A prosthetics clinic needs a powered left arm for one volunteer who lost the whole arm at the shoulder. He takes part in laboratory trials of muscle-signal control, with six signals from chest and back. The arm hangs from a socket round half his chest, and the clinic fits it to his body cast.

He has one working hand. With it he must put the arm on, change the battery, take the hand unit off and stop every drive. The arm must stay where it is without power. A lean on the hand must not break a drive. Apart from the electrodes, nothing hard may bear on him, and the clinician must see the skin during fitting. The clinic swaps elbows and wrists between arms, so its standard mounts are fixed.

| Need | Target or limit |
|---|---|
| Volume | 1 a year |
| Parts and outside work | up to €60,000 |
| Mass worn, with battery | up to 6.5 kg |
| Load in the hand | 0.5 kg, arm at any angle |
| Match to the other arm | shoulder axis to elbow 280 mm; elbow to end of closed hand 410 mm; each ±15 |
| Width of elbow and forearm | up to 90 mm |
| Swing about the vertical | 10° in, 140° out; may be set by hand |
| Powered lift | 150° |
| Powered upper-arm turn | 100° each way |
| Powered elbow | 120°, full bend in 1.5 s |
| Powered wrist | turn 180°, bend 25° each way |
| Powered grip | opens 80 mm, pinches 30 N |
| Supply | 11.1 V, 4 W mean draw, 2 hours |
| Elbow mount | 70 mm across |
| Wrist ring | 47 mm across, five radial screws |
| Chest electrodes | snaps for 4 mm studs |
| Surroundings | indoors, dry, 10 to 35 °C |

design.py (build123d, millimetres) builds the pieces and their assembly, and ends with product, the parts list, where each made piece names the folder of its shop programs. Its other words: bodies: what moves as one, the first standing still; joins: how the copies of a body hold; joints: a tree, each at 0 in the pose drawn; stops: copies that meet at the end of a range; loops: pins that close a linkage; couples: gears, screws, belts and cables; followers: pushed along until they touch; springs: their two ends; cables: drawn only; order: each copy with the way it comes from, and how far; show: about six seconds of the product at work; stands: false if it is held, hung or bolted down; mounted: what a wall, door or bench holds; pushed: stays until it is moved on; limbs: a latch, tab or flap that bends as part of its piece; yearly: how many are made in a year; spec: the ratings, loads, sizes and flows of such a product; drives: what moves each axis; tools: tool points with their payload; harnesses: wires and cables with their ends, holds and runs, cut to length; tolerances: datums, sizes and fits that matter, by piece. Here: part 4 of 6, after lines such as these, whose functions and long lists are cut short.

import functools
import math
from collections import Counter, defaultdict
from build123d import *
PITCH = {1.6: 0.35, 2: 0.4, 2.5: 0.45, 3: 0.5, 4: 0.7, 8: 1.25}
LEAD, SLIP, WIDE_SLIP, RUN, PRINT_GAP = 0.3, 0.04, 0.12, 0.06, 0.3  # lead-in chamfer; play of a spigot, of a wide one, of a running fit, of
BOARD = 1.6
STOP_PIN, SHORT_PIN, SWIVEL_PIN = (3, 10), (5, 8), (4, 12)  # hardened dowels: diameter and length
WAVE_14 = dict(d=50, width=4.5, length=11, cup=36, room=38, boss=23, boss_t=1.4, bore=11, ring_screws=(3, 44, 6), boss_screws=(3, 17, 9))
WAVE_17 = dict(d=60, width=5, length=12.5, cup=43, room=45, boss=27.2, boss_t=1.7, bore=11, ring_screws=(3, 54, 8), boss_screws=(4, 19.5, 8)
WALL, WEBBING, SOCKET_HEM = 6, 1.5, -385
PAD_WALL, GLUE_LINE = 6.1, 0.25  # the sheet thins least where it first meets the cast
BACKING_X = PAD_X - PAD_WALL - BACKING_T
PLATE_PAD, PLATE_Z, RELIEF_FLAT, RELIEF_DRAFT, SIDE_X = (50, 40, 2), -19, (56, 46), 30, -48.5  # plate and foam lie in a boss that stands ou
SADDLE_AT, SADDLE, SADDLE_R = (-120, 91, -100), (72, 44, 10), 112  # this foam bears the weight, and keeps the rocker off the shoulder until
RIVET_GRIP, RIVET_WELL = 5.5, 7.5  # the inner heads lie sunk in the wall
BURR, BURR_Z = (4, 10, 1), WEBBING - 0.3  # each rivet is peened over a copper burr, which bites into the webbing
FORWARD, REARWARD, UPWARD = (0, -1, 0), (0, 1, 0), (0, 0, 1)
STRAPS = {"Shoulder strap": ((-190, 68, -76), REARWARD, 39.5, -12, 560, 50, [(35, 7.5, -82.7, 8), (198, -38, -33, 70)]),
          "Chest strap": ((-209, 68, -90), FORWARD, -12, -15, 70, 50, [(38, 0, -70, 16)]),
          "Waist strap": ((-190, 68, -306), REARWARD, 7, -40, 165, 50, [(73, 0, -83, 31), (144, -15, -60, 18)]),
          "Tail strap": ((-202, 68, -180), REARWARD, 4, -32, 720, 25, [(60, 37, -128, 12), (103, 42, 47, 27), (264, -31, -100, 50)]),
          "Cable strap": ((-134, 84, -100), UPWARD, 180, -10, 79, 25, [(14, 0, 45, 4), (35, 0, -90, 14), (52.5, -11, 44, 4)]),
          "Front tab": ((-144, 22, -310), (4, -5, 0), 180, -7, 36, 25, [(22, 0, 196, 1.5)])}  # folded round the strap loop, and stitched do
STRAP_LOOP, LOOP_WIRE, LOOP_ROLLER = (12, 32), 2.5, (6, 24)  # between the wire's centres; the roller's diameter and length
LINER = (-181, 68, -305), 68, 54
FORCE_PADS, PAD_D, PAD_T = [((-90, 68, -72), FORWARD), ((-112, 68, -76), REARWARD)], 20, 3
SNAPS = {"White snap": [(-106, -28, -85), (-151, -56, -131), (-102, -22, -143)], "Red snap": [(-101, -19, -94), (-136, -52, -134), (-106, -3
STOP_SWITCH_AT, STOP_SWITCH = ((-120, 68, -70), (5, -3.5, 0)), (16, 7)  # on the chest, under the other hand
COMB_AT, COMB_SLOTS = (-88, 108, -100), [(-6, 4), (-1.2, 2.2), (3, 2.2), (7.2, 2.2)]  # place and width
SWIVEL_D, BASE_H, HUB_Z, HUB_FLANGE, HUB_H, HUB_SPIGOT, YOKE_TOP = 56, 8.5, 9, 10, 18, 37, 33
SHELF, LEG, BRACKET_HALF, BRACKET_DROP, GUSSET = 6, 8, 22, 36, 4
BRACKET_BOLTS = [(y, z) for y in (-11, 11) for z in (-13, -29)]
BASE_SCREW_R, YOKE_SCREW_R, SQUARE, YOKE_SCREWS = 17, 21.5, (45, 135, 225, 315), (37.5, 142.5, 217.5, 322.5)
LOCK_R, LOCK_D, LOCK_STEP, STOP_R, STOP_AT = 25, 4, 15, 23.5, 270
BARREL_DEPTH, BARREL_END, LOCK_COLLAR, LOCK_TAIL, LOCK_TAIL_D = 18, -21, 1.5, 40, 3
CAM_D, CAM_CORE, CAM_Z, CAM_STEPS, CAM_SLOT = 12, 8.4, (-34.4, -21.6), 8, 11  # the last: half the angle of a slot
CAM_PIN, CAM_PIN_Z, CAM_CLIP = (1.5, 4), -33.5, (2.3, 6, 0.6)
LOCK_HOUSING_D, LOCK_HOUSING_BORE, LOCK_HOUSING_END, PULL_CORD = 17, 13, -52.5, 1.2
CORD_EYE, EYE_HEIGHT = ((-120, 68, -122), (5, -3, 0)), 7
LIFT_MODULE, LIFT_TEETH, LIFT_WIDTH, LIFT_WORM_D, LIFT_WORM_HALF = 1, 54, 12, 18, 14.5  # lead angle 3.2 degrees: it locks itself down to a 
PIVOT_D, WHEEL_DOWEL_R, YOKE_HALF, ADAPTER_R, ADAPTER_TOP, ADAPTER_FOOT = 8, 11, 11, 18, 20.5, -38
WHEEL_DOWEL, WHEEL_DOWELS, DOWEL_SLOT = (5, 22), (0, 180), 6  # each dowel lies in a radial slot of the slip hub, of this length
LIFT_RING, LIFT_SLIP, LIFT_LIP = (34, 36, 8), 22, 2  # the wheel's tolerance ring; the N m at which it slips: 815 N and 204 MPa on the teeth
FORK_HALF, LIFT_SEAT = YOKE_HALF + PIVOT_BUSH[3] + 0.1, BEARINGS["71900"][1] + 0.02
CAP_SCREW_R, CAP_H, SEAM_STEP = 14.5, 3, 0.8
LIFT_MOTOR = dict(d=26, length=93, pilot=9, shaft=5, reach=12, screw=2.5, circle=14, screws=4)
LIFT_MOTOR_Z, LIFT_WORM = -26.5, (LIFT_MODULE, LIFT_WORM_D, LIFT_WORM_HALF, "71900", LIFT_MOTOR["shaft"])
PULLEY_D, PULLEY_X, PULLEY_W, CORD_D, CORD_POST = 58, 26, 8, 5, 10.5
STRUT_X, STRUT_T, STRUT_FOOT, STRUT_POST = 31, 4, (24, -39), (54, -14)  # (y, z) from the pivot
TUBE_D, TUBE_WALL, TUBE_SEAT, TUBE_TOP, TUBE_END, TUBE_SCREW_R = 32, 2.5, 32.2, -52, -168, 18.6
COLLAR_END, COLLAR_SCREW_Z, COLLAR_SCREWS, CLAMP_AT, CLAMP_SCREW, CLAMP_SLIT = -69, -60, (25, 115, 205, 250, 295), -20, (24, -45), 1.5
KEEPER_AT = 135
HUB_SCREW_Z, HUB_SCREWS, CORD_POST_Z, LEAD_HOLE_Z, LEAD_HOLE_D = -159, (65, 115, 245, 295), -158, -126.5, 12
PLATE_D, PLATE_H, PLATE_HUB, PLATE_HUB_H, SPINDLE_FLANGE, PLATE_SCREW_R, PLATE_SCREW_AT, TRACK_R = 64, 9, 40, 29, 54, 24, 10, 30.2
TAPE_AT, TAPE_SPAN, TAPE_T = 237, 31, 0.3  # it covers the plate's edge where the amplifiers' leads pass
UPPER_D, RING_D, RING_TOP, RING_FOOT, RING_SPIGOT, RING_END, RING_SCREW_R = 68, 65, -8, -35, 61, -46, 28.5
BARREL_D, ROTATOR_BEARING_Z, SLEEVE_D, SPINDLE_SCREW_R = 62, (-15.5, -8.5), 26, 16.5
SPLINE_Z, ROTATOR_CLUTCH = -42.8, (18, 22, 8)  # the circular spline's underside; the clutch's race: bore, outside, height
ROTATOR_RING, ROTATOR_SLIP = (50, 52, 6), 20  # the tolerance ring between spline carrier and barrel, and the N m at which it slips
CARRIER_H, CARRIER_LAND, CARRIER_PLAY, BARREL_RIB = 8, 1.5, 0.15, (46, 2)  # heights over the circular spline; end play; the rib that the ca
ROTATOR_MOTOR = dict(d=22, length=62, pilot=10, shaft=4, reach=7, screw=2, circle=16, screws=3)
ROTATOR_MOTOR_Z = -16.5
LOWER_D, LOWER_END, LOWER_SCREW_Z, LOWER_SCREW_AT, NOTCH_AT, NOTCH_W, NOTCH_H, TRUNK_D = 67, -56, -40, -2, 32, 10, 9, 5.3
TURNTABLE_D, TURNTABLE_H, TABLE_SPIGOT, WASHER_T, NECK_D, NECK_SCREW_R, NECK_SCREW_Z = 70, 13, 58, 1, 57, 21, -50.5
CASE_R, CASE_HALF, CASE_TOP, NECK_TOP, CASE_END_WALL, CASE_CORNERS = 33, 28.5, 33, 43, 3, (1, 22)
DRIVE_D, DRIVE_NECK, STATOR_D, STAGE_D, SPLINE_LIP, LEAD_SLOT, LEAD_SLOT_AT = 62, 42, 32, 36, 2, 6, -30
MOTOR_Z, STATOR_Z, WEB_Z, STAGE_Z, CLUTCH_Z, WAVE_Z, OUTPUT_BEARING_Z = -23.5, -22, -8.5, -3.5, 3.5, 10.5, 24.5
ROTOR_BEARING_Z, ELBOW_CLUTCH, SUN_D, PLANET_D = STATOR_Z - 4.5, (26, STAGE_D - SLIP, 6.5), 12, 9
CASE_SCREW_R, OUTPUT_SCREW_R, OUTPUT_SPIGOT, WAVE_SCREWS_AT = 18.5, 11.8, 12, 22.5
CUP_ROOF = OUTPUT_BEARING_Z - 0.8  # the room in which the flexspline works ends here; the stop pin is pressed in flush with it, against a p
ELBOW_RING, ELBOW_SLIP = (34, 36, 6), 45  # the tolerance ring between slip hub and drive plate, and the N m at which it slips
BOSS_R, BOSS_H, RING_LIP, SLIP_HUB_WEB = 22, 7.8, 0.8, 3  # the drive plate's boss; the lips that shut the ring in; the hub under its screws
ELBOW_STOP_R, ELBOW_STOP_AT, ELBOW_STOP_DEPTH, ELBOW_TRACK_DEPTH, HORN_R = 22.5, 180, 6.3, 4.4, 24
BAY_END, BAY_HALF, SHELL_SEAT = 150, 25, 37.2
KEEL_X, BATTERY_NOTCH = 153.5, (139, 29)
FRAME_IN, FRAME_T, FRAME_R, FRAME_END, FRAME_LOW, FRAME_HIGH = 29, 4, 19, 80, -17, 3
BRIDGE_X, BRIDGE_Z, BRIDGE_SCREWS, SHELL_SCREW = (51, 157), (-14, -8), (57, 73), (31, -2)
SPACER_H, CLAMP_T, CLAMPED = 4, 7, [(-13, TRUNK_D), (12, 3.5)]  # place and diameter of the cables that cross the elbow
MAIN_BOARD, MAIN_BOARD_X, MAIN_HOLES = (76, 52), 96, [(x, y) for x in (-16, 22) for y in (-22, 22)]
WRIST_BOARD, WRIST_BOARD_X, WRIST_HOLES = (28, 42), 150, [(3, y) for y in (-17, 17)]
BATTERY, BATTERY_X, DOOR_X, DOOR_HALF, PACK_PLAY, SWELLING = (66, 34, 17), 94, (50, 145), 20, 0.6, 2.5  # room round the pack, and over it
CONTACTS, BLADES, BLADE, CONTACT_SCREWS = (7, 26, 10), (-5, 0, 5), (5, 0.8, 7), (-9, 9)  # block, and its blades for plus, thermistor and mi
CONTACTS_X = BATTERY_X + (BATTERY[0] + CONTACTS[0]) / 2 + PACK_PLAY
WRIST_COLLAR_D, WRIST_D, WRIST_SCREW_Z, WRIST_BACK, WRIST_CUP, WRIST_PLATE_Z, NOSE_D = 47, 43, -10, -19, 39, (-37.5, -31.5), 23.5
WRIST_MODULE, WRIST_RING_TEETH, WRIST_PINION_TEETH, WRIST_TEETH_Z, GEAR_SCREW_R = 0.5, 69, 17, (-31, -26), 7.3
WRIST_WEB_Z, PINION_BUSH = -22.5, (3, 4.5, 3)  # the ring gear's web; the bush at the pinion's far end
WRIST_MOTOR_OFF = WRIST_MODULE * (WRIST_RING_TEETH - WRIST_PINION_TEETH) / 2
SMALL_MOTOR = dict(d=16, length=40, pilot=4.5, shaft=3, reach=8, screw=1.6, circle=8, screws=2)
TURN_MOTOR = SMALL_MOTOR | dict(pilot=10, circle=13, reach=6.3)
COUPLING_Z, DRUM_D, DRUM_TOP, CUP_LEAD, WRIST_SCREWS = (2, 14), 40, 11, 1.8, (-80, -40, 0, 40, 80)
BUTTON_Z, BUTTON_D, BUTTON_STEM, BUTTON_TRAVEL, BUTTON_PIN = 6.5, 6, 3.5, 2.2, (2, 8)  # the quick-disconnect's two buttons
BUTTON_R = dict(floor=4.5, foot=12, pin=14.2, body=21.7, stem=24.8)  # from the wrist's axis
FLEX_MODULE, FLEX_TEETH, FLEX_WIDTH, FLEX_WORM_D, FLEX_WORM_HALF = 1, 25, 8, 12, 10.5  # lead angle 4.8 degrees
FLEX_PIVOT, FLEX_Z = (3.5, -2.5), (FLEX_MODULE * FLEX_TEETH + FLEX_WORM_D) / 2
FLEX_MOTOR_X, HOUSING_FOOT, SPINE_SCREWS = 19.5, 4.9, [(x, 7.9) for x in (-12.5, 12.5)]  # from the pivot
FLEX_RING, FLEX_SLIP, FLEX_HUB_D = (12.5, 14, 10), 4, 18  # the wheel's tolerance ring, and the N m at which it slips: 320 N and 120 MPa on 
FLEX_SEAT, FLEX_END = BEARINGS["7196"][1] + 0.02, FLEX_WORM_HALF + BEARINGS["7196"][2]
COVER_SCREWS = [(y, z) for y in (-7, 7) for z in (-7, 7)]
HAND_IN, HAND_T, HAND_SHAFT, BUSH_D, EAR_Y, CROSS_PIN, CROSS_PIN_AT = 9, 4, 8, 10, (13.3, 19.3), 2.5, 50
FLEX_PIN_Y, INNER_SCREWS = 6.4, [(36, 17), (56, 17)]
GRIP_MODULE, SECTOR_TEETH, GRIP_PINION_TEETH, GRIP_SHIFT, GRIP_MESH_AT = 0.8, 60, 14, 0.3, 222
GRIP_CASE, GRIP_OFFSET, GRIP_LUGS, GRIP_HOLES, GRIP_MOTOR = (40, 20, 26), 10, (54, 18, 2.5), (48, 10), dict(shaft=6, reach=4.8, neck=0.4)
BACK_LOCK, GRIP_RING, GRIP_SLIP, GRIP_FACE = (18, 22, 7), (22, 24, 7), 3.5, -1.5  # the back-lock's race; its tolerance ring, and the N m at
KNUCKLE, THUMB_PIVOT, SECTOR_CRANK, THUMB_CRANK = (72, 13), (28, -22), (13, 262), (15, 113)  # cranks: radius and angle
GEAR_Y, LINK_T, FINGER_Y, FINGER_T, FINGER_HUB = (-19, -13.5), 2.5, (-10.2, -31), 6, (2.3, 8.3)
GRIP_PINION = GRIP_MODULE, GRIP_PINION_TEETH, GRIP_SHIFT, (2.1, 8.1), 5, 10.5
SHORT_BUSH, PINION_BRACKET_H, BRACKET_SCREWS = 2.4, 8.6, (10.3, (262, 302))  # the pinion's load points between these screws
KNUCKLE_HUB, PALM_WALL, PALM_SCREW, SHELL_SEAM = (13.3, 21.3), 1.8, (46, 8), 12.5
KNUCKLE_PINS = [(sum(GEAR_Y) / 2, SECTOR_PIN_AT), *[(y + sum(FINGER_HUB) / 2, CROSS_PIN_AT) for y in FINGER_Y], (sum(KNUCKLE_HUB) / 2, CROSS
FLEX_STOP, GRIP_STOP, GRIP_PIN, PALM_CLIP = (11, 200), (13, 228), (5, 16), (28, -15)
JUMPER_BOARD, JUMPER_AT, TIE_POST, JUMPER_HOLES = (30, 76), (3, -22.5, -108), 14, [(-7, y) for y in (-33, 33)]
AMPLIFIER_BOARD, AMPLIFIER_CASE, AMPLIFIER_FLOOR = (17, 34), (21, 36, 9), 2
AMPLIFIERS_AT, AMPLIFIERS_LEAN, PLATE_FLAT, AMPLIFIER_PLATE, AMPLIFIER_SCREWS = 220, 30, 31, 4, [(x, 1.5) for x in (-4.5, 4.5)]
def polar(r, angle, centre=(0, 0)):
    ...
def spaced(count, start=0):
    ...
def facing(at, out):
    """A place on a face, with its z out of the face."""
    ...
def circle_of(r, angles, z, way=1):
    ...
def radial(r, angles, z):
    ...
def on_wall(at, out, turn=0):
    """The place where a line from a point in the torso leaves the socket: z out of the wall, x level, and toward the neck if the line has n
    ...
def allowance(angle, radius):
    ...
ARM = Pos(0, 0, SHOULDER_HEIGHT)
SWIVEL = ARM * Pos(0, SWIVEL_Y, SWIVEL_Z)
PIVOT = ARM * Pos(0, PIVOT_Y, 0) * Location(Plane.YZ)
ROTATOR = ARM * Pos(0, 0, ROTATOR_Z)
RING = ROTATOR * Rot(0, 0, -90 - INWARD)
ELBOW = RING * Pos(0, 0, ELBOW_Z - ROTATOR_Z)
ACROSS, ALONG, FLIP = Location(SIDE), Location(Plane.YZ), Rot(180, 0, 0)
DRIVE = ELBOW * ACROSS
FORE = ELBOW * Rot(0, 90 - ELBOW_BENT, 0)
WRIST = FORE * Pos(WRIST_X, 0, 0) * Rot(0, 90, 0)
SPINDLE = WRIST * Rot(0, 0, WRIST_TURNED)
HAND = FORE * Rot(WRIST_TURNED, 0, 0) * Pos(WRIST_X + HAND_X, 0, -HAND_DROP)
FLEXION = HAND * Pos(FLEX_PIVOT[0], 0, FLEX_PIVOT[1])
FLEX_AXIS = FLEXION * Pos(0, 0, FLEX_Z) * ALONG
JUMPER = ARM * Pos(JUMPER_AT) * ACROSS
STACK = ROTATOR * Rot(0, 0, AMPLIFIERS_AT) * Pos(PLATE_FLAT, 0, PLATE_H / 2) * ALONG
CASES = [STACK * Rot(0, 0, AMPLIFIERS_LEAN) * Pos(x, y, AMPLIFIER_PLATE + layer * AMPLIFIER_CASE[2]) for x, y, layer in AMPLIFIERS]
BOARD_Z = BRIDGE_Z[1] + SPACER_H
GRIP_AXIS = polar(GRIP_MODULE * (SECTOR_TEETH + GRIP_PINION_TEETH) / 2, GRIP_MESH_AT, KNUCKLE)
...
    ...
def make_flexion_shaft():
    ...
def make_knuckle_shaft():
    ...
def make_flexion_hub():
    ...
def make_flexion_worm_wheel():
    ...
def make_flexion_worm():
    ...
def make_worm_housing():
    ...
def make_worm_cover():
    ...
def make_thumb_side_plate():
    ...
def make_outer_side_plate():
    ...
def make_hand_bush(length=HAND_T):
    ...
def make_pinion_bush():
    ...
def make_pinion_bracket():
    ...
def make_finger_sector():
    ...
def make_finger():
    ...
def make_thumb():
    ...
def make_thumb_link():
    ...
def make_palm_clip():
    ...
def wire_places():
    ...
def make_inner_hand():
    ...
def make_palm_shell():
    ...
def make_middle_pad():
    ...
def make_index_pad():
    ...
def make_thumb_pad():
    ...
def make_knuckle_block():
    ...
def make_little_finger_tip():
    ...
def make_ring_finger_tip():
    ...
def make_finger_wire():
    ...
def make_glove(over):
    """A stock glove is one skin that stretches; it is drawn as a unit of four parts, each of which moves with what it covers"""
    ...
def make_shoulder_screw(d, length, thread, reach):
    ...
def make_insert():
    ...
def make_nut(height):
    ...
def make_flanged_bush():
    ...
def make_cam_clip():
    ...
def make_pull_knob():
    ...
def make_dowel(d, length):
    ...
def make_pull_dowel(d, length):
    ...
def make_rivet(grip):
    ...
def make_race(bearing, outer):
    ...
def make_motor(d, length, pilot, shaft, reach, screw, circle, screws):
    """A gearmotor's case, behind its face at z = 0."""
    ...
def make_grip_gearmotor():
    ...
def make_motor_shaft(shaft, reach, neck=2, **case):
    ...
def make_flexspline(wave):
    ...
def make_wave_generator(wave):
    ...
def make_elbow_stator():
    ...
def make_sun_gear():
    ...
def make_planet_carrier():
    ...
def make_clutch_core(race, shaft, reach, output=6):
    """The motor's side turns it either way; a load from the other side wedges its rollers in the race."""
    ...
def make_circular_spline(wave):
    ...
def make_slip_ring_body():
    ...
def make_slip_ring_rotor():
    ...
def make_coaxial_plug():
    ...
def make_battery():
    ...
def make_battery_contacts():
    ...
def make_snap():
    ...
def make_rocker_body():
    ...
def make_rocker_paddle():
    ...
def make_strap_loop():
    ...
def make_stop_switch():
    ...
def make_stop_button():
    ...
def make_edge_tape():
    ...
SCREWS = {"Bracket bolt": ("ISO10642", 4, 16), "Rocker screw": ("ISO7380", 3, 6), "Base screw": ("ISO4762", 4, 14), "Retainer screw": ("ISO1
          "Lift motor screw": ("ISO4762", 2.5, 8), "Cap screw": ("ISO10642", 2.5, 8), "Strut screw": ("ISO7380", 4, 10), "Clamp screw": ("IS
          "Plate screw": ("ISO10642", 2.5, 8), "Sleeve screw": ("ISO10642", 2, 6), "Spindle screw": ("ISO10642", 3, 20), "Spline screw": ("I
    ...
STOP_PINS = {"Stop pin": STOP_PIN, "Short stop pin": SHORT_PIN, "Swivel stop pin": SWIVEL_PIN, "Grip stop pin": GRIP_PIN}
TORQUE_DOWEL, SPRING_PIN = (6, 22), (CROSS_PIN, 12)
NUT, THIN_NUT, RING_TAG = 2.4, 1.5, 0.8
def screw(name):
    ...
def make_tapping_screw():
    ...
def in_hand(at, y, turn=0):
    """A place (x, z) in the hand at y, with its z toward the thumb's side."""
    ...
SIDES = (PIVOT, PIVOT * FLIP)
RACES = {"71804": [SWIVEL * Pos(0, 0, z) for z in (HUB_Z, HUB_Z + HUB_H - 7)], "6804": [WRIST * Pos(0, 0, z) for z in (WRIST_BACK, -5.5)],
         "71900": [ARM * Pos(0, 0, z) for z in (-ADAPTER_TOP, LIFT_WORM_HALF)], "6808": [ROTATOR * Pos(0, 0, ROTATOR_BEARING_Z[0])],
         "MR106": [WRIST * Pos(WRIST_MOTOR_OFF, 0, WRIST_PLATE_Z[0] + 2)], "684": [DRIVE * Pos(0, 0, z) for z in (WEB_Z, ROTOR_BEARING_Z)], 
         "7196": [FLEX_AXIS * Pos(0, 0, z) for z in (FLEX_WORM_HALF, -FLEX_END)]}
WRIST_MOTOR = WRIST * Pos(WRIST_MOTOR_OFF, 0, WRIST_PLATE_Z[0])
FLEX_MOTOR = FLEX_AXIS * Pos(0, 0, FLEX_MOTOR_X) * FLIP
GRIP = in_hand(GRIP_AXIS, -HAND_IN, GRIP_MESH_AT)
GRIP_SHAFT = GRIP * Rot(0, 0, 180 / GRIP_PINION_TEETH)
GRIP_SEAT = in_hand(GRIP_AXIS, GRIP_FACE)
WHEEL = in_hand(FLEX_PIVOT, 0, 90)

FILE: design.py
NOTCH = RING * Rot(0, 0, NOTCH_AT)
LOCK = SWIVEL * Pos(-LOCK_R, 0, 0)
EYE = ARM * on_wall(*CORD_EYE) * Pos(0, 0, GLUE_LINE)
KNOB = EYE * facing((-2.2, 0, EYE_HEIGHT), (-1, 0, 0))
CLUTCH = ROTATOR * Pos(0, 0, ROTATOR_MOTOR_Z - 2) * FLIP
ROCKER_SEAT = ARM * ROCKER * FLIP
SADDLE_SEAT = ARM * on_wall(SADDLE_AT, UPWARD, 90) * FLIP * Pos(0, 0, WALL)
TAB_FOLD = STRAPS["Front tab"][-1][0]
LOOP = strap_place("Front tab") * Pos(TAB_FOLD[0] - allowance(*TAB_FOLD[2:]) / 2 + TAB_FOLD[3] - LOOP_WIRE / 2, 0, WEBBING + TAB_FOLD[3]) * Rot(0, 22, 0)
STOP_SEAT = ARM * on_wall(*STOP_SWITCH_AT) * Pos(0, 0, GLUE_LINE)
COMB = ARM * on_wall(COMB_AT, UPWARD, 180)
COVER = FLEX_AXIS * Pos(0, 0, -FLEX_END) * FLIP
LINK_SLOPE = math.degrees(math.atan2(LINK_PINS[1][1] - LINK_PINS[0][1], LINK_PINS[1][0] - LINK_PINS[0][0]))
PLACES = {
    "Rivet": [ARM * place * Pos(0, 0, BURR_Z + BURR[2]) for place in RIVETS],
    "Rivet burr": [ARM * place * Pos(0, 0, BURR_Z) for place in RIVETS],
    "Dome electrode": [ARM * place * Pos(0, 0, -WALL - 0.3) for place in DOME_PLACES],
    "Dome nut": [ARM * place * Pos(0, 0, 0.15) for place in DOME_PLACES],
    "Terminal nut": [ARM * place * Pos(0, 0, 0.15 + NUT + RING_TAG) for place in DOME_PLACES],
    "Bracket bolt": [SWIVEL * facing((BACKING_X, y, z), (-1, 0, 0)) for y, z in BRACKET_BOLTS],
    "Rocker screw": [ARM * ROCKER * Pos(0, 0, WEBBING)],
    "Base screw": [SWIVEL * place for place in circle_of(BASE_SCREW_R, SQUARE, -SHELF, -1)],
    "Retainer screw": [SWIVEL * Pos(0, 0, HUB_Z + HUB_H + 3.2)],
    "Yoke screw": [SWIVEL * place for place in circle_of(YOKE_SCREW_R, YOKE_SCREWS, YOKE_TOP)],
    "Lift motor screw": [ARM * place for place in motor_screws(LIFT_MOTOR, LIFT_MOTOR_Z + 3)],
    "Cap screw": [ARM * place for place in circle_of(CAP_SCREW_R, SQUARE, ADAPTER_TOP + CAP_H)],
    "Strut screw": [PIVOT * facing((*at, way * (STRUT_X + STRUT_T)), (0, 0, way)) for way in (1, -1) for at in ((0, 0), STRUT_FOOT)],
    "Cord post": [PIVOT * facing((*STRUT_POST, way * STRUT_X), (0, 0, -way)) for way in (1, -1)] + [ARM * place for place in radial(PLATE_HUB / 2, (0, 180), CORD_POST_Z)],
    "Clamp screw": [ARM * Rot(0, 0, CLAMP_AT) * place for place in sideways([CLAMP_SCREW], -4)],
    "Tube screw": [ARM * place for place in radial(TUBE_SCREW_R, COLLAR_SCREWS, COLLAR_SCREW_Z) + radial(TUBE_SCREW_R, HUB_SCREWS, HUB_SCREW_Z)],
    "Keeper screw": [ARM * place for place in radial(21.7, [KEEPER_AT], CLAMP_SCREW[1])],
    "Amplifier screw": [STACK * Pos(x, y, AMPLIFIER_PLATE) for x, y in AMPLIFIER_SCREWS],
    "Plate screw": [ROTATOR * place for place in circle_of(PLATE_SCREW_R, spaced(6, PLATE_SCREW_AT), PLATE_H)],
    "Sleeve screw": [ROTATOR * place * FLIP for place in motor_screws(ROTATOR_MOTOR, ROTATOR_MOTOR_Z - 2)],
    "Spindle screw": [ROTATOR * place for place in circle_of(SPINDLE_SCREW_R, spaced(6), 4)],
    "Spline screw": [ROTATOR * ROTATOR_WAVE * place for place in boss_screws(WAVE_14, True)],
    "Ring screw": [RING * place for place in circle_of(RING_SCREW_R, spaced(6), -0.5)],
    "Radial screw": [RING * place for place in radial(LOWER_D / 2 - 0.1, spaced(6, LOWER_SCREW_AT), LOWER_SCREW_Z)],
    "Circular spline screw": [RING * ROTATOR_WAVE * place for place in ring_screws(WAVE_14, 0, -1)],
    "Neck screw": [RING * place for place in circle_of(NECK_SCREW_R, NECK_SCREWS, NECK_SCREW_Z)],
    "Insert": [ELBOW * place for place in circle_of(NECK_SCREW_R, NECK_SCREWS, NECK_TOP)],
    "Turntable screw": [RING * place for place in radial((NECK_D - 0.1) / 2 + 6, [-12], LOWER_END - WASHER_T - TURNTABLE_H + 7)],
    "Case screw": [DRIVE * place for place in circle_of(CASE_SCREW_R, spaced(6), -CASE_HALF, -1)],
    "Drive screw": [DRIVE * ELBOW_WAVE * place for place in ring_screws(WAVE_17, CASE_HALF - WAVE_Z, 1)],
    "Hub screw": [FORE * ACROSS * ELBOW_WAVE * place for place in boss_screws(WAVE_17, True)],
    "Output screw": [FORE * ACROSS * place for place in circle_of(OUTPUT_SCREW_R, spaced(8), FRAME_IN + SLIP_HUB_WEB)],
    "Bridge screw": [FORE * place for way in (-1, 1) for place in sideways([(x, sum(BRIDGE_Z) / 2) for x in BRIDGE_SCREWS], way * (FRAME_IN + FRAME_T))],
    "Cable clamp screw": [FORE * place for place in clamp_screws(BRIDGE_X[0] - CLAMP_T)],
    "Board spacer": [FORE * Pos(x, y, BRIDGE_Z[1]) for x, y in board_screws()],
    "Board screw": [FORE * Pos(x, y, BOARD_Z + BOARD) for x, y in board_screws()],
    "Jumper screw": [JUMPER * Pos(x, y, BOARD) for x, y in JUMPER_HOLES],
    "Shell screw": [FORE * place for way in (-1, 1) for place in sideways([SHELL_SCREW], way * SHELL_SEAT)],
    "Contact screw": [FORE * Pos(CONTACTS_X, y, BRIDGE_Z[1]) for y in CONTACT_SCREWS],
    "Keel screw": [FORE * place for place in belly_screws([KEEL_X])],
    "Wrist screw": [WRIST * place for place in radial(WRIST_COLLAR_D / 2 - 0.2, WRIST_SCREWS, WRIST_SCREW_Z)],
    "Gear screw": [SPINDLE * place for place in circle_of(GEAR_SCREW_R, spaced(4), WRIST_WEB_Z, -1)],
    "Motor plate screw": [WRIST * place for place in radial((WRIST_D - SLIP) / 2 - 0.15, spaced(3, 60), sum(WRIST_PLATE_Z) / 2)],
    "Small screw": [FLEX_MOTOR * place for place in motor_screws(SMALL_MOTOR, 2)] + [COVER * Pos(y, z, 2) for y, z in COVER_SCREWS],
    "Wrist motor screw": [WRIST_MOTOR * place for place in motor_screws(TURN_MOTOR, WRIST_PLATE_Z[1] - WRIST_PLATE_Z[0], 90)],
    "Release button": [SPINDLE * place for place in radial(0, (90, 270), BUTTON_Z)],
    "Button spring": [SPINDLE * place for place in radial(BUTTON_R["floor"], (90, 270), BUTTON_Z)],
    "Button pin": [SPINDLE * place for place in button_pins(DRUM_TOP - 0.5 - BUTTON_PIN[1])],
    "Hand screw": [FLEXION * place for way in (-1, 1) for place in sideways(SPINE_SCREWS, way * (HAND_IN + HAND_T))],
    "Grip motor screw": [in_hand(GRIP_AXIS, HAND_IN - GRIP_LUGS[2]) * Pos(at) for at in LUG_HOLES],
    "Inner hand screw": [HAND * place for place in sideways([*INNER_SCREWS, PALM_SCREW], HAND_IN + HAND_T + 6)],
    "Pinion bracket screw": [in_hand(GRIP_AXIS, -HAND_IN - HAND_T) * place for place in circle_of(*BRACKET_SCREWS, PINION_BRACKET_H)],
    "Link screw": [in_hand(at, GEAR_Y[0]) for at in LINK_PINS],
    "Cross pin": [FLEXION * Pos(0, y, 6) * FLIP for y in (sum(EAR_Y) / 2, -FLEX_PIN_Y)]
    + [in_hand(KNUCKLE, y, angle) * Pos(-6, 0, 0) * ALONG for y, angle in KNUCKLE_PINS],
    "Stop pin": [RING * Pos(*polar(TRACK_R, ROTATOR_STOP + 90), 2.2 - STOP_PIN[1]), in_hand(polar(*FLEX_STOP, FLEX_PIVOT), EAR_Y[1] - STOP_PIN[1]) * FLIP],
    "Short stop pin": [DRIVE * Pos(*polar(ELBOW_STOP_R, ELBOW_STOP_AT), CUP_ROOF)],
    "Grip stop pin": [in_hand(polar(*GRIP_STOP, KNUCKLE), GEAR_Y[0] + GRIP_PIN[1])],
}
PLACES["Post screw"] = [place * Pos(0, 0, CORD_POST) for place in PLACES["Cord post"]]

if __name__ == "__main__":
    dome, post, pulley, strut, finger, bush, wire, case = make_dome_electrode(), make_cord_post(), make_cord_pulley(), make_pulley_strut(), make_finger(), make_hand_bush(), make_finger_wire(), make_amplifier_case()
    assembly = Compound(children=[
        ARM * make_socket(),  # Socket-1
        strap_place("Shoulder strap") * make_strap("Shoulder strap"),  # Shoulder strap-1
        strap_place("Chest strap") * make_strap("Chest strap"),  # Chest strap-1
        strap_place("Waist strap") * make_strap("Waist strap"),  # Waist strap-1
        strap_place("Tail strap") * make_strap("Tail strap"),  # Tail strap-1
        strap_place("Cable strap") * make_strap("Cable strap"),  # Cable strap-1
        patch_place("Shoulder patch") * make_wall_patch("Shoulder patch"),  # Shoulder patch-1
        patch_place("Strap tab") * make_wall_patch("Strap tab"),  # Strap tab-1
        patch_place("Edge patch") * make_wall_patch("Edge patch"),  # Edge patch-1
        patch_place("Back patch") * make_wall_patch("Back patch"),  # Back patch-1
        patch_place("Red patch") * make_wall_patch("Red patch"),  # Red patch-1
        patch_place("Side patch") * make_wall_patch("Side patch"),  # Side patch-1
        patch_place("Dark patch") * make_wall_patch("Dark patch"),  # Dark patch-1
        strap_place("Front tab") * make_strap("Front tab"),  # Front tab-1
        LOOP * make_strap_loop(),  # Strap loop-1
        LOOP * Pos(STRAP_LOOP[0], LOOP_ROLLER[1] / 2, 0) * ACROSS * make_ring(LOOP_WIRE + RUN, *LOOP_ROLLER),  # Loop roller-1
        SADDLE_SEAT * make_saddle_pad(),  # Saddle pad-1
        ARM * on_wall(LINER[0], REARWARD) * FLIP * Pos(0, 0, WALL) * make_patch(*LINER[1:], WEBBING),  # Waist liner-1
        *[place * make_rivet(RIVET_GRIP) for place in PLACES["Rivet"]],  # Rivet
        *[place * make_ring(*BURR) for place in PLACES["Rivet burr"]],  # Rivet burr
        *[place * dome for place in PLACES["Dome electrode"]],  # Dome electrode
        *[place * make_nut(NUT) for place in PLACES["Dome nut"]],  # Dome nut
        *[place * make_nut(THIN_NUT) for place in PLACES["Terminal nut"]],  # Terminal nut
        *[place * make_ring(0, PAD_D, PAD_T) for place in PAD_PLACES],  # Force pad
        COMB * make_cable_comb(),  # Cable comb-1
        ROCKER_SEAT * make_rocker_body(),  # Rocker switch-1
        ROCKER_SEAT * make_rocker_paddle(),  # Rocker paddle-1
        STOP_SEAT * make_stop_switch(),  # Stop switch-1
        STOP_SEAT * make_stop_button(),  # Stop button-1
        *[ARM * Pos(at) * ACROSS * make_snap() for at in SNAPS["White snap"]],  # White snap
        *[ARM * Pos(at) * ACROSS * make_snap() for at in SNAPS["Red snap"]],  # Red snap
        *[ARM * Pos(at) * ACROSS * make_snap() for at in SNAPS["Green snap"]],  # Green snap
        *[ARM * Pos(at) * ACROSS * make_snap() for at in SNAPS["Black snap"]],  # Black snap
        SWIVEL * Pos(BACKING_X, 0, 0) * ALONG * make_backing_plate(),  # Backing plate-1
        SWIVEL * Pos(BACKING_X - PLATE_PAD[2], 0, PLATE_Z) * ALONG * make_patch(*PLATE_PAD),  # Plate pad-1
        SWIVEL * make_angle_bracket(),  # Angle bracket-1
        SWIVEL * make_swivel_base(),  # Swivel base-1
        SWIVEL * Pos(0, 0, HUB_Z) * make_lock_hub(),  # Lock hub-1
        SWIVEL * Pos(0, 0, HUB_Z + HUB_H) * make_swivel_retainer(),  # Swivel retainer-1
        SWIVEL * Pos(*polar(STOP_R, STOP_AT), BASE_H - 2.2) * make_dowel(*SWIVEL_PIN),  # Swivel stop pin-1
        SWIVEL * Pos(0, 0, HUB_Z + 7) * make_swivel_spacer(),  # Swivel spacer-1
        LOCK * make_lock_pin(),  # Lock pin-1
        LOCK * make_lock_barrel(),  # Lock barrel-1
        LOCK * Pos(0, 0, -BARREL_DEPTH) * make_lock_spring(),  # Lock spring-1
        LOCK * make_lock_cam(),  # Lock cam-1
        LOCK * Pos(0, 0, CAM_Z[0] - 0.15 - CAM_CLIP[2]) * Rot(0, 0, -90) * make_cam_clip(),  # Cam clip-1
        LOCK * make_lock_housing(),  # Lock housing-1
        LOCK * Pos(LOCK_HOUSING_D / 2 - CAM_PIN[1], 0, CAM_PIN_Z) * ALONG * make_dowel(*CAM_PIN),  # Cam pin-1
        EYE * make_cord_eye(),  # Cord eye-1
        KNOB * make_pull_knob(),  # Pull knob-1
        SWIVEL * make_shoulder_yoke(),  # Shoulder yoke-1
        PIVOT * make_shoulder_worm_wheel(),  # Shoulder worm wheel-1
        PIVOT * make_lift_slip_hub(),  # Lift slip hub-1
        PIVOT * Pos(0, 0, LIFT_LIP - LIFT_WIDTH / 2) * make_ring(*LIFT_RING),  # Lift tolerance ring-1
        *[PIVOT * place * make_dowel(*WHEEL_DOWEL) for place in circle_of(WHEEL_DOWEL_R, WHEEL_DOWELS, -YOKE_HALF)],  # Wheel dowel
        PIVOT * make_pivot_pin(),  # Pivot pin-1
        *[side * Pos(0, 0, FORK_HALF) * make_flanged_bush() for side in SIDES],  # Pivot bush
        *[side * Pos(0, 0, PULLEY_X) * pulley for side in SIDES],  # Cord pulley
        *[PIVOT * Pos(0, 0, z) * strut for z in (STRUT_X, -STRUT_X - STRUT_T)],  # Pulley strut
        *[place * post for place in PLACES["Cord post"]],  # Cord post
        ARM * make_forked_adapter(),  # Forked adapter-1
        ARM * Pos(0, 0, ADAPTER_TOP) * make_adapter_cap(),  # Adapter cap-1
        ARM * Rot(0, 0, 90) * make_shoulder_worm(),  # Shoulder worm-1

        ARM * Pos(0, 0, LIFT_MOTOR_Z) * make_motor(**LIFT_MOTOR),  # Shoulder gearmotor-1
        ARM * Pos(0, 0, LIFT_MOTOR_Z) * Rot(0, 0, 90) * make_motor_shaft(**LIFT_MOTOR),  # Shoulder motor shaft-1
        ARM * make_arm_collar(),  # Arm collar-1
        ARM * make_upper_arm_tube(),  # Upper arm tube-1
        ARM * LEAD_HOLE[0] * Pos(0, 0, -4.3) * make_ring(LEAD_HOLE_D - 2, LEAD_HOLE_D - SLIP, 5),  # Tube sleeve-1
        ARM * make_cord_guard(),  # Cord guard-1
        JUMPER * make_board_saddle(),  # Board saddle-1
        JUMPER * make_board(JUMPER_BOARD, JUMPER_HOLES),  # Jumper board-1
        STACK * make_amplifier_plate(),  # Amplifier plate-1
        *[place * case for place in CASES],  # Amplifier case
        *[place * Pos(0, 0, AMPLIFIER_FLOOR) * make_board(AMPLIFIER_BOARD) for place in CASES],  # Amplifier board
        ROTATOR * make_mounting_plate(),  # Mounting plate-1
        ROTATOR * Rot(0, 0, TAPE_AT) * make_edge_tape(),  # Edge tape-1
        ROTATOR * make_rotator_spindle(),  # Rotator spindle-1
        ROTATOR * make_motor_sleeve(),  # Motor sleeve-1
        ROTATOR * Pos(0, 0, ROTATOR_MOTOR_Z) * FLIP * make_motor(**ROTATOR_MOTOR),  # Rotator gearmotor-1
        ROTATOR * Pos(0, 0, ROTATOR_MOTOR_Z) * FLIP * make_motor_shaft(**ROTATOR_MOTOR),  # Rotator motor shaft-1
        ROTATOR * ROTATOR_WAVE * make_flexspline(WAVE_14),  # Rotator flexspline-1
        CLUTCH * make_ring(*ROTATOR_CLUTCH),  # Rotator clutch race-1
        CLUTCH * make_clutch_core(ROTATOR_CLUTCH, ROTATOR_MOTOR["shaft"], ROTATOR_MOTOR_Z - 2 - SPLINE_Z),  # Rotator clutch core-1
        ROTATOR * ROTATOR_WAVE * make_wave_generator(WAVE_14),  # Rotator wave generator-1
        RING * ROTATOR_WAVE * make_circular_spline(WAVE_14),  # Rotator circular spline-1
        RING * make_spline_carrier(),  # Spline carrier-1
        RING * ROTATOR_WAVE * Pos(0, 0, WAVE_14["width"] + CARRIER_LAND) * make_ring(*ROTATOR_RING),  # Rotator tolerance ring-1
        RING * make_upper_end_piece(),  # Upper end piece-1
        RING * make_rotator_barrel(),  # Rotator barrel-1
        RING * Pos(0, 0, RING_FOOT) * make_rotator_housing(),  # Rotator housing-1
        RING * make_lower_end_piece(),  # Lower end piece-1
        NOTCH * Pos(RING_SPIGOT / 2 - 0.5, 0, LOWER_END + NOTCH_H / 2) * ALONG * make_trunk_grommet(),  # Trunk grommet-1
        RING * make_turntable(),  # Turntable-1
        *[RING * Pos(0, 0, LOWER_END - WASHER_T - k * (TURNTABLE_H + WASHER_T)) * make_friction_washer() for k in (0, 1)],  # Friction washer
        ELBOW * make_elbow_case(),  # Elbow case-1
        *[place * make_insert() for place in PLACES["Insert"]],  # Insert
        ELBOW * Pos(0, -CLUTCH_Z, NECK_TOP - 0.5 - TORQUE_DOWEL[1]) * make_pull_dowel(*TORQUE_DOWEL),  # Torque dowel-1
        DRIVE * make_drive_sleeve(),  # Drive sleeve-1
        DRIVE * STATOR_LEADS[0] * Pos(0, 0, -4.5) * make_ring(4.6, LEAD_SLOT - SLIP, 4.5),  # Lead sleeve-1
        DRIVE * make_motor_cap(),  # Motor cap-1
        DRIVE * make_elbow_stator(),  # Elbow stator-1
        DRIVE * Pos(0, 0, STATOR_Z + 1) * make_ring(8, 17.2, 11.5),  # Elbow rotor-1
        DRIVE * make_rotor_shaft(),  # Rotor shaft-1
        DRIVE * make_sun_gear(),  # Sun gear-1
        DRIVE * make_planet_carrier(),  # Planet carrier-1
        DRIVE * Pos(0, 0, STAGE_Z) * make_ring(SUN_D + 2 * PLANET_D, STAGE_D - SLIP, CLUTCH_Z - STAGE_Z),  # Planetary ring-1
        DRIVE * Pos(0, 0, CLUTCH_Z) * make_ring(*ELBOW_CLUTCH),  # Clutch race-1
        DRIVE * Pos(0, 0, CLUTCH_Z) * make_clutch_core(ELBOW_CLUTCH, 6, WAVE_Z + WAVE_17["width"] - CLUTCH_Z),  # Clutch core-1
        DRIVE * Pos(0, 0, WAVE_Z) * make_wave_generator(WAVE_17),  # Elbow wave generator-1
        DRIVE * ELBOW_WAVE * make_circular_spline(WAVE_17),  # Circular spline-1
        FORE * ACROSS * ELBOW_WAVE * make_flexspline(WAVE_17),  # Elbow flexspline-1
        FORE * ACROSS * make_output_hub(),  # Output hub-1
        DRIVE * make_output_cap(),  # Output cap-1
        FORE * ACROSS * Pos(0, 0, FRAME_IN) * make_slip_hub(),  # Slip hub-1
        FORE * ACROSS * Pos(0, 0, FRAME_IN + BOSS_H - RING_LIP) * FLIP * make_ring(*ELBOW_RING),  # Elbow tolerance ring-1
        FORE * ACROSS * Pos(0, 0, FRAME_IN) * make_drive_plate(),  # Drive plate-1
        FORE * ACROSS * Pos(0, 0, -FRAME_IN - FRAME_T) * make_idle_plate(),  # Idle plate-1
        FORE * make_forearm_bridge(),  # Forearm bridge-1
        FORE * make_cable_clamp(),  # Cable clamp-1
        *[place * make_ring(2.7, 5, SPACER_H) for place in PLACES["Board spacer"]],  # Board spacer
        FORE * Pos(MAIN_BOARD_X, 0, BOARD_Z) * make_board(MAIN_BOARD, MAIN_HOLES),  # Main board-1
        FORE * Pos(WRIST_BOARD_X, 0, BOARD_Z) * make_board(WRIST_BOARD, WRIST_HOLES),  # Wrist board-1
        FORE * make_forearm_shell(),  # Forearm shell-1
        FORE * Pos(BATTERY_X, 0, BRIDGE_Z[0]) * make_battery(),  # Battery-1
        FORE * make_battery_door(),  # Battery door-1
        FORE * Pos(CONTACTS_X, 0, BRIDGE_Z[0]) * make_battery_contacts(),  # Battery contacts-1
        WRIST * make_wrist_collar(),  # Wrist collar-1
        WRIST * make_wrist_housing(),  # Wrist housing-1
        SPINDLE * make_wrist_spindle(),  # Wrist spindle-1
        *[place * make_release_button() for place in PLACES["Release button"]],  # Release button
        *[place * make_button_spring() for place in PLACES["Button spring"]],  # Button spring
        *[place * make_dowel(*BUTTON_PIN) for place in PLACES["Button pin"]],  # Button pin
        WRIST * Pos(0, 0, WRIST_BACK + 7) * make_wrist_spacer(),  # Wrist spacer-1
        WRIST * make_wrist_ring_gear(),  # Wrist ring gear-1
        WRIST_MOTOR * Pos(0, 0, 2) * make_wrist_pinion(),  # Wrist pinion-1
        WRIST * Pos(WRIST_MOTOR_OFF, 0, WRIST_TEETH_Z[1]) * make_ring(*PINION_BUSH),  # Wrist pinion bush-1
        WRIST * make_wrist_motor_plate(),  # Wrist motor plate-1
        WRIST_MOTOR * Rot(0, 0, 90) * make_motor(**TURN_MOTOR),  # Wrist gearmotor-1
        WRIST_MOTOR * make_motor_shaft(**TURN_MOTOR),  # Wrist motor shaft-1
        WRIST * make_slip_ring_body(),  # Slip ring body-1
        SPINDLE * make_slip_ring_rotor(),  # Slip ring rotor-1
        SPINDLE * make_coaxial_plug(),  # Coaxial plug-1
        HAND * make_wrist_yoke(),  # Wrist yoke-1
        WHEEL * make_flexion_shaft(),  # Flexion shaft-1
        WHEEL * make_flexion_hub(),  # Flexion hub-1
        WHEEL * Pos(0, 0, FLEX_WIDTH / 2 - 1.5) * FLIP * make_ring(*FLEX_RING),  # Flexion tolerance ring-1
        WHEEL * make_flexion_worm_wheel(),  # Flexion worm wheel-1
        FLEXION * make_worm_housing(),  # Worm housing-1
        COVER * make_worm_cover(),  # Worm cover-1
        FLEX_AXIS * FLIP * Rot(0, 0, 90) * make_flexion_worm(),  # Flexion worm-1
        FLEX_MOTOR * make_motor(**SMALL_MOTOR),  # Flexion gearmotor-1
        FLEX_MOTOR * Rot(0, 0, 90) * make_motor_shaft(**SMALL_MOTOR),  # Flexion motor shaft-1
        in_hand((0, 0), -HAND_IN) * make_thumb_side_plate(),  # Thumb side plate-1
        in_hand((0, 0), HAND_IN + HAND_T) * make_outer_side_plate(),  # Outer side plate-1
        *[in_hand(at, y) * bush for y in (-HAND_IN, HAND_IN + HAND_T) for at in (FLEX_PIVOT, KNUCKLE)],  # Hand bush
        GRIP_SEAT * make_grip_gearmotor(),  # Grip gearmotor-1
        GRIP_SHAFT * Pos(0, 0, -HAND_IN - GRIP_FACE) * make_motor_shaft(**GRIP_MOTOR),  # Grip motor shaft-1
        GRIP * FLIP * make_ring(*GRIP_RING),  # Grip tolerance ring-1
        GRIP * FLIP * make_ring(*BACK_LOCK),  # Grip clutch race-1
        GRIP_SHAFT * Pos(0, 0, -BACK_LOCK[2] - 0.1) * make_clutch_core(BACK_LOCK, GRIP_MOTOR["shaft"], BACK_LOCK[2] + 12, GRIP_PINION[4]),  # Grip clutch core-1
        GRIP_SHAFT * Pos(0, 0, 2) * make_grip_pinion(),  # Grip pinion-1
        *[GRIP * Pos(0, 0, HAND_T + z - SHORT_BUSH) * make_pinion_bush() for z in (0, PINION_BRACKET_H)],  # Pinion bush
        in_hand(GRIP_AXIS, -HAND_IN - HAND_T) * make_pinion_bracket(),  # Pinion bracket-1
        in_hand(KNUCKLE, GEAR_Y[1], GRIP_MESH_AT) * make_finger_sector(),  # Finger sector-1
        in_hand(KNUCKLE, 0, CROSS_PIN_AT) * make_knuckle_shaft(),  # Knuckle shaft-1
        *[in_hand(KNUCKLE, y) * finger for y in FINGER_Y],  # Finger
        in_hand(KNUCKLE, 1.05 - HAND_IN) * make_ring(HAND_SHAFT, 14, 1),  # Knuckle shim-1
        in_hand(PALM_CLIP, -HAND_IN) * FLIP * make_palm_clip(),  # Palm clip-1
        in_hand(THUMB_PIVOT, GEAR_Y[1]) * make_thumb(),  # Thumb-1
        in_hand(THUMB_PIVOT, -HAND_IN - HAND_T) * make_shoulder_screw(6, 6.1, 4, 4),  # Thumb screw-1
        in_hand(LINK_PINS[0], GEAR_Y[0] - 0.2, LINK_SLOPE) * make_thumb_link(),  # Thumb link-1
        *[place * make_shoulder_screw(4, 3, 3, 4) for place in PLACES["Link screw"]],  # Link screw
        HAND * make_inner_hand(),  # Inner hand-1
        HAND * make_palm_shell(),  # Palm shell-1
        HAND * make_index_pad(),  # Index pad-1
        HAND * make_middle_pad(),  # Middle pad-1
        HAND * make_thumb_pad(),  # Thumb pad-1
        HAND * make_knuckle_block(),  # Knuckle block-1
        HAND * make_ring_finger_tip(),  # Ring finger tip-1
        HAND * make_little_finger_tip(),  # Little finger tip-1
        *[HAND * place * wire for place in wire_places()],  # Finger wire
        HAND * make_glove("hand"),  # Glove-1
        HAND * make_glove("wrist"),  # Glove cuff-1
        HAND * make_glove("fingers"),  # Glove fingers-1
        HAND * make_glove("thumb"),  # Glove thumb-1
        *[place * make_dowel(*SPRING_PIN) for place in PLACES["Cross pin"]],  # Cross pin
        *[place * make_dowel(*STOP_PIN) for place in PLACES["Stop pin"]],  # Stop pin
        *[place * make_dowel(*SHORT_PIN) for place in PLACES["Short stop pin"]],  # Short stop pin
        *[place * make_dowel(*GRIP_PIN) for place in PLACES["Grip stop pin"]],  # Grip stop pin
        *[place * make_tapping_screw() for place in PLACES["Jumper screw"]],  # Jumper screw
        *[place * make_race("684", False) for place in RACES["684"]],  # Inner ring 684
        *[place * make_race("684", True) for place in RACES["684"]],  # Outer ring 684
        *[place * make_race("MR106", False) for place in RACES["MR106"]],  # Inner ring MR106
        *[place * make_race("MR106", True) for place in RACES["MR106"]],  # Outer ring MR106
        *[place * make_race("71804", False) for place in RACES["71804"]],  # Inner ring 71804
        *[place * make_race("71804", True) for place in RACES["71804"]],  # Outer ring 71804
        *[place * make_race("7196", False) for place in RACES["7196"]],  # Inner ring 7196
        *[place * make_race("7196", True) for place in RACES["7196"]],  # Outer ring 7196
        *[place * make_race("6700", False) for place in RACES["6700"]],  # Inner ring 6700
        *[place * make_race("6700", True) for place in RACES["6700"]],  # Outer ring 6700
        *[place * make_race("6706", False) for place in RACES["6706"]],  # Inner ring 6706
        *[place * make_race("6706", True) for place in RACES["6706"]],  # Outer ring 6706
        *[place * make_race("6804", False) for place in RACES["6804"]],  # Inner ring 6804
        *[place * make_race("6804", True) for place in RACES["6804"]],  # Outer ring 6804
        *[place * make_race("6808", False) for place in RACES["6808"]],  # Inner ring 6808
        *[place * make_race("6808", True) for place in RACES["6808"]],  # Outer ring 6808
        *[place * make_race("71900", False) for place in RACES["71900"]],  # Inner ring 71900
        *[place * make_race("71900", True) for place in RACES["71900"]],  # Outer ring 71900
        *[place * screw("Bracket bolt") for place in PLACES["Bracket bolt"]],  # Bracket bolt
        *[place * screw("Rocker screw") for place in PLACES["Rocker screw"]],  # Rocker screw
        *[place * screw("Base screw") for place in PLACES["Base screw"]],  # Base screw
        *[place * screw("Retainer screw") for place in PLACES["Retainer screw"]],  # Retainer screw
        *[place * screw("Yoke screw") for place in PLACES["Yoke screw"]],  # Yoke screw
        *[place * screw("Lift motor screw") for place in PLACES["Lift motor screw"]],  # Lift motor screw
        *[place * screw("Cap screw") for place in PLACES["Cap screw"]],  # Cap screw
        *[place * screw("Strut screw") for place in PLACES["Strut screw"]],  # Strut screw
        *[place * screw("Clamp screw") for place in PLACES["Clamp screw"]],  # Clamp screw
        *[place * screw("Tube screw") for place in PLACES["Tube screw"]],  # Tube screw
        *[place * screw("Plate screw") for place in PLACES["Plate screw"]],  # Plate screw
        *[place * screw("Sleeve screw") for place in PLACES["Sleeve screw"]],  # Sleeve screw
        *[place * screw("Spindle screw") for place in PLACES["Spindle screw"]],  # Spindle screw
        *[place * screw("Hub screw") for place in PLACES["Hub screw"]],  # Hub screw
        *[place * screw("Spline screw") for place in PLACES["Spline screw"]],  # Spline screw
        *[place * screw("Ring screw") for place in PLACES["Ring screw"]],  # Ring screw
        *[place * screw("Radial screw") for place in PLACES["Radial screw"]],  # Radial screw
        *[place * screw("Circular spline screw") for place in PLACES["Circular spline screw"]],  # Circular spline screw
        *[place * screw("Neck screw") for place in PLACES["Neck screw"]],  # Neck screw
        *[place * screw("Turntable screw") for place in PLACES["Turntable screw"]],  # Turntable screw
        *[place * screw("Case screw") for place in PLACES["Case screw"]],  # Case screw
        *[place * screw("Drive screw") for place in PLACES["Drive screw"]],  # Drive screw
        *[place * screw("Output screw") for place in PLACES["Output screw"]],  # Output screw
        *[place * screw("Bridge screw") for place in PLACES["Bridge screw"]],  # Bridge screw
        *[place * screw("Cable clamp screw") for place in PLACES["Cable clamp screw"]],  # Cable clamp screw
        *[place * screw("Board screw") for place in PLACES["Board screw"]],  # Board screw
        *[place * screw("Shell screw") for place in PLACES["Shell screw"]],  # Shell screw
        *[place * screw("Contact screw") for place in PLACES["Contact screw"]],  # Contact screw
        *[place * screw("Wrist screw") for place in PLACES["Wrist screw"]],  # Wrist screw
        *[place * screw("Gear screw") for place in PLACES["Gear screw"]],  # Gear screw
        *[place * screw("Motor plate screw") for place in PLACES["Motor plate screw"]],  # Motor plate screw
        *[place * screw("Small screw") for place in PLACES["Small screw"]],  # Small screw
        *[place * screw("Wrist motor screw") for place in PLACES["Wrist motor screw"]],  # Wrist motor screw
        *[place * screw("Hand screw") for place in PLACES["Hand screw"]],  # Hand screw
        *[place * screw("Grip motor screw") for place in PLACES["Grip motor screw"]],  # Grip motor screw
        *[place * screw("Pinion bracket screw") for place in PLACES["Pinion bracket screw"]],  # Pinion bracket screw
        *[place * screw("Inner hand screw") for place in PLACES["Inner hand screw"]],  # Inner hand screw
        *[place * screw("Post screw") for place in PLACES["Post screw"]],  # Post screw
        *[place * screw("Keeper screw") for place in PLACES["Keeper screw"]],  # Keeper screw
        *[place * screw("Amplifier screw") for place in PLACES["Amplifier screw"]],  # Amplifier screw
        *[place * screw("Keel screw") for place in PLACES["Keel screw"]],  # Keel screw
    ])


# ---------------------------------------------------------------- product
X, Y, Z, DOWN = (1, 0, 0), (0, 1, 0), (0, 0, 1), (0, 0, -1)


def spot(frame, *at):
    return [round(v, 3) for v in (frame * Pos(*at or (0, 0, 0))).position]


def way(frame, direction=Z):
    return [round(v, 6) for v in (frame * Pos(*direction)).position - frame.position]


def copies(name, count):
    return [f"{name}-{k + 1}" for k in range(count)]


def named(text):
    """Copies from a list of names: a bare name stands for all copies of that piece that PLACES has, or else for the first."""
    return [copy for name in text.split(", ") for copy in ([name] if "-" in name else copies(name, len(PLACES.get(name, [0]))))]


def put(text, frame, direction=Z, travel=40):
    return [{"put": [text] if text[0] == "@" else named(text), "from": way(frame, direction), "travel": travel}]


def driven(name, *which, direction=Z, travel=25):
    """Screws, pins and the like, each along its own axis."""
    steps = defaultdict(list)
    for k, place in enumerate(PLACES[name], 1):
        if k in which or not which:
            steps[tuple(way(place, direction))].append(f"{name}-{k}")
    return [{"put": names, "from": list(out), "travel": travel} for out, names in steps.items()]


def bearing(size, k, direction=Z, travel=25):
    return put(f"Inner ring {size}-{k}, Outer ring {size}-{k}", RACES[size][k - 1], direction, travel)


def group(name, first, *steps):
    return [{"group": name, "steps": [{"put": named(first)}, *sum(steps, [])]}]


def female(places, d, depth):
    return [{"male": False, "d": d, "pitch": PITCH[d], "from": spot(place), "to": spot(place, 0, 0, -depth)} for place in places]


def male(d, start, end, pitch=None):
    return [{"male": True, "d": d, "pitch": pitch or PITCH[d], "from": [0, 0, start], "to": [0, 0, end]}]


def unit(what, finish="steel", material="steel", **grams):
    return {name.replace("_", " "): {"bought": what, "material": material, "finish": finish, "grams": g} for name, g in grams.items()}


def gearmotor(joint, kind, motor, grams):
    what = "brushed DC gear motor {} mm {}, {} N m {} rpm, suppressed".format(motor["d"], kind, *RATINGS[joint][:2])
    return {f"{joint} gearmotor": {"bought": what, "material": "steel", "finish": "steel", "grams": grams, "threads": female(motor_screws(motor, 0), motor["screw"], 2.5 * motor["screw"])},
            f"{joint} motor shaft": {"bought": what, "material": "steel", "finish": "steel"}}


# N m and rpm at each motor's output, its rated amps, and the amps at which its driver limits it
RATINGS = {"Shoulder": (0.88, 239, 2.6, 2.9), "Rotator": (0.112, 1280, 1.7, 1.9), "Elbow": (0.07, 5600, 4.3, 5), "Wrist": (0.4, 57, 0.7, 1.1), "Flexion": (0.19, 250, 1.05, 1.5), "Grip": (1.75, 25, 1.3, 1.9)}
VOLTS = 11.1
ELBOW_STAGE, WAVE_RATIO = 2 + 2 * PLANET_D / SUN_D, 80  # a strain wave gear gives one more where its circular spline is the output
ALUMINIUM, STRONG, STEEL, STAINLESS, BRONZE, BRASS = "aluminium 6061-T6", "aluminium 7075-T6", "alloy steel 42CrMo4", "stainless steel 303", "phosphor bronze", "brass C360"
BLACK, SKIN = "#1b1a1d anodised", "#ecd0c0 paint"
MADE = [("PETG", "clear", "Socket"),
        ("fabric", "#c9c4b2 fabric", "Shoulder strap"), ("fabric", "#f1f1f6 fabric", "Chest strap, Cable strap, Front tab"), ("fabric", "#dfe2df fabric", "Tail strap"), ("fabric", "#b5a88c fabric", "Waist strap, Edge patch"),
        ("fabric", "#b89a68 fabric", "Waist liner"), ("fabric", "#a3876c fabric", "Shoulder patch, Back patch, Side patch"), ("fabric", "#b9b7bc fabric", "Strap tab"), ("fabric", "#a82532 fabric", "Red patch"), ("fabric", "#454548 fabric", "Dark patch"),
        ("rubber EPDM", "black rubber", "Trunk grommet"), ("foam", "#d8d8d8 plastic", "Plate pad, Saddle pad"),
        (ALUMINIUM, "aluminium", "Angle bracket, Swivel spacer, Wrist spacer, Pulley strut, Arm collar, Mounting plate, Rotator spindle, Motor sleeve, Upper end piece, Lower end piece, Drive sleeve, Forearm bridge, "
                                 "Wrist collar, Wrist housing, Wrist motor plate, Worm housing, Worm cover"),
        (STRONG, "aluminium", "Shoulder yoke, Rotator barrel, Motor cap, Output cap, Wrist spindle, Wrist yoke, Thumb side plate, Outer side plate, Pinion bracket, Finger, Thumb"),
        (STRONG, BLACK, "Forked adapter, Adapter cap, Drive plate, Idle plate"), (ALUMINIUM, BLACK, "Upper arm tube, Amplifier plate, Lock housing"), (ALUMINIUM, "#b08a5a anodised", "Turntable"), (STEEL, "black oxide", "Swivel base, Lock pin, Spline carrier, Slip hub, Lift slip hub"),
        (STAINLESS, "stainless steel", "Swivel retainer, Cord post, Pivot pin, Rotor shaft, Output hub, Release button"), ("stainless steel 316", "stainless steel", "Dome electrode"),
        ("stainless steel 304", "stainless steel", "Backing plate, Lock spring, Button spring, Finger wire, Thumb link"), (STEEL, "steel", "Shoulder worm, Flexion worm, Wrist pinion, Grip pinion, Finger sector, Flexion shaft, Flexion hub, Knuckle shaft"),
        (BRONZE, "bronze", "Hand bush, Pinion bush"), (BRASS, "brass", "Lock hub, Lock barrel, Wrist ring gear"),
        ("acetal (POM)", "#c4953c plastic", "Rotator housing"), ("acetal (POM)", "#38373b plastic", "Cord pulley"), ("acetal (POM)", "black plastic", "Friction washer"),
        ("PA12", "black plastic", "Cord guard, Board saddle, Amplifier case, Cable comb, Cable clamp, Palm clip, Lock cam, Cord eye"), ("PA12", "#9a6644 paint", "Elbow case"), ("PA12", SKIN, "Forearm shell, Battery door"),
        ("PA12", "white plastic", "Inner hand, Palm shell, Index pad, Middle pad, Thumb pad, Knuckle block, Ring finger tip, Little finger tip"),
        ("FR4", "green", "Main board, Wrist board, Amplifier board"), ("FR4", "black", "Jumper board")]
pieces = {name: {"folder": name.lower().replace(" ", "_"), "material": material, "finish": finish} for material, finish, names in MADE for name in names.split(", ")}
LOCKING = dict.fromkeys(SCREWS, "thread lock patch") | dict.fromkeys(("Bracket bolt", "Rocker screw"), "nylon locking patch")  # adhesive would craze the socket
pieces |= {name: {"bought": f"{standard} M{d}x{length} with {LOCKING[name]}", "finish": "blackened steel"} for name, (standard, d, length) in SCREWS.items()}
pieces |= {name: {"bought": "hardened dowel pin ISO 8734 {} x {}".format(*sizes), "material": "bearing steel 100Cr6", "finish": "steel"} for name, sizes in STOP_PINS.items()}
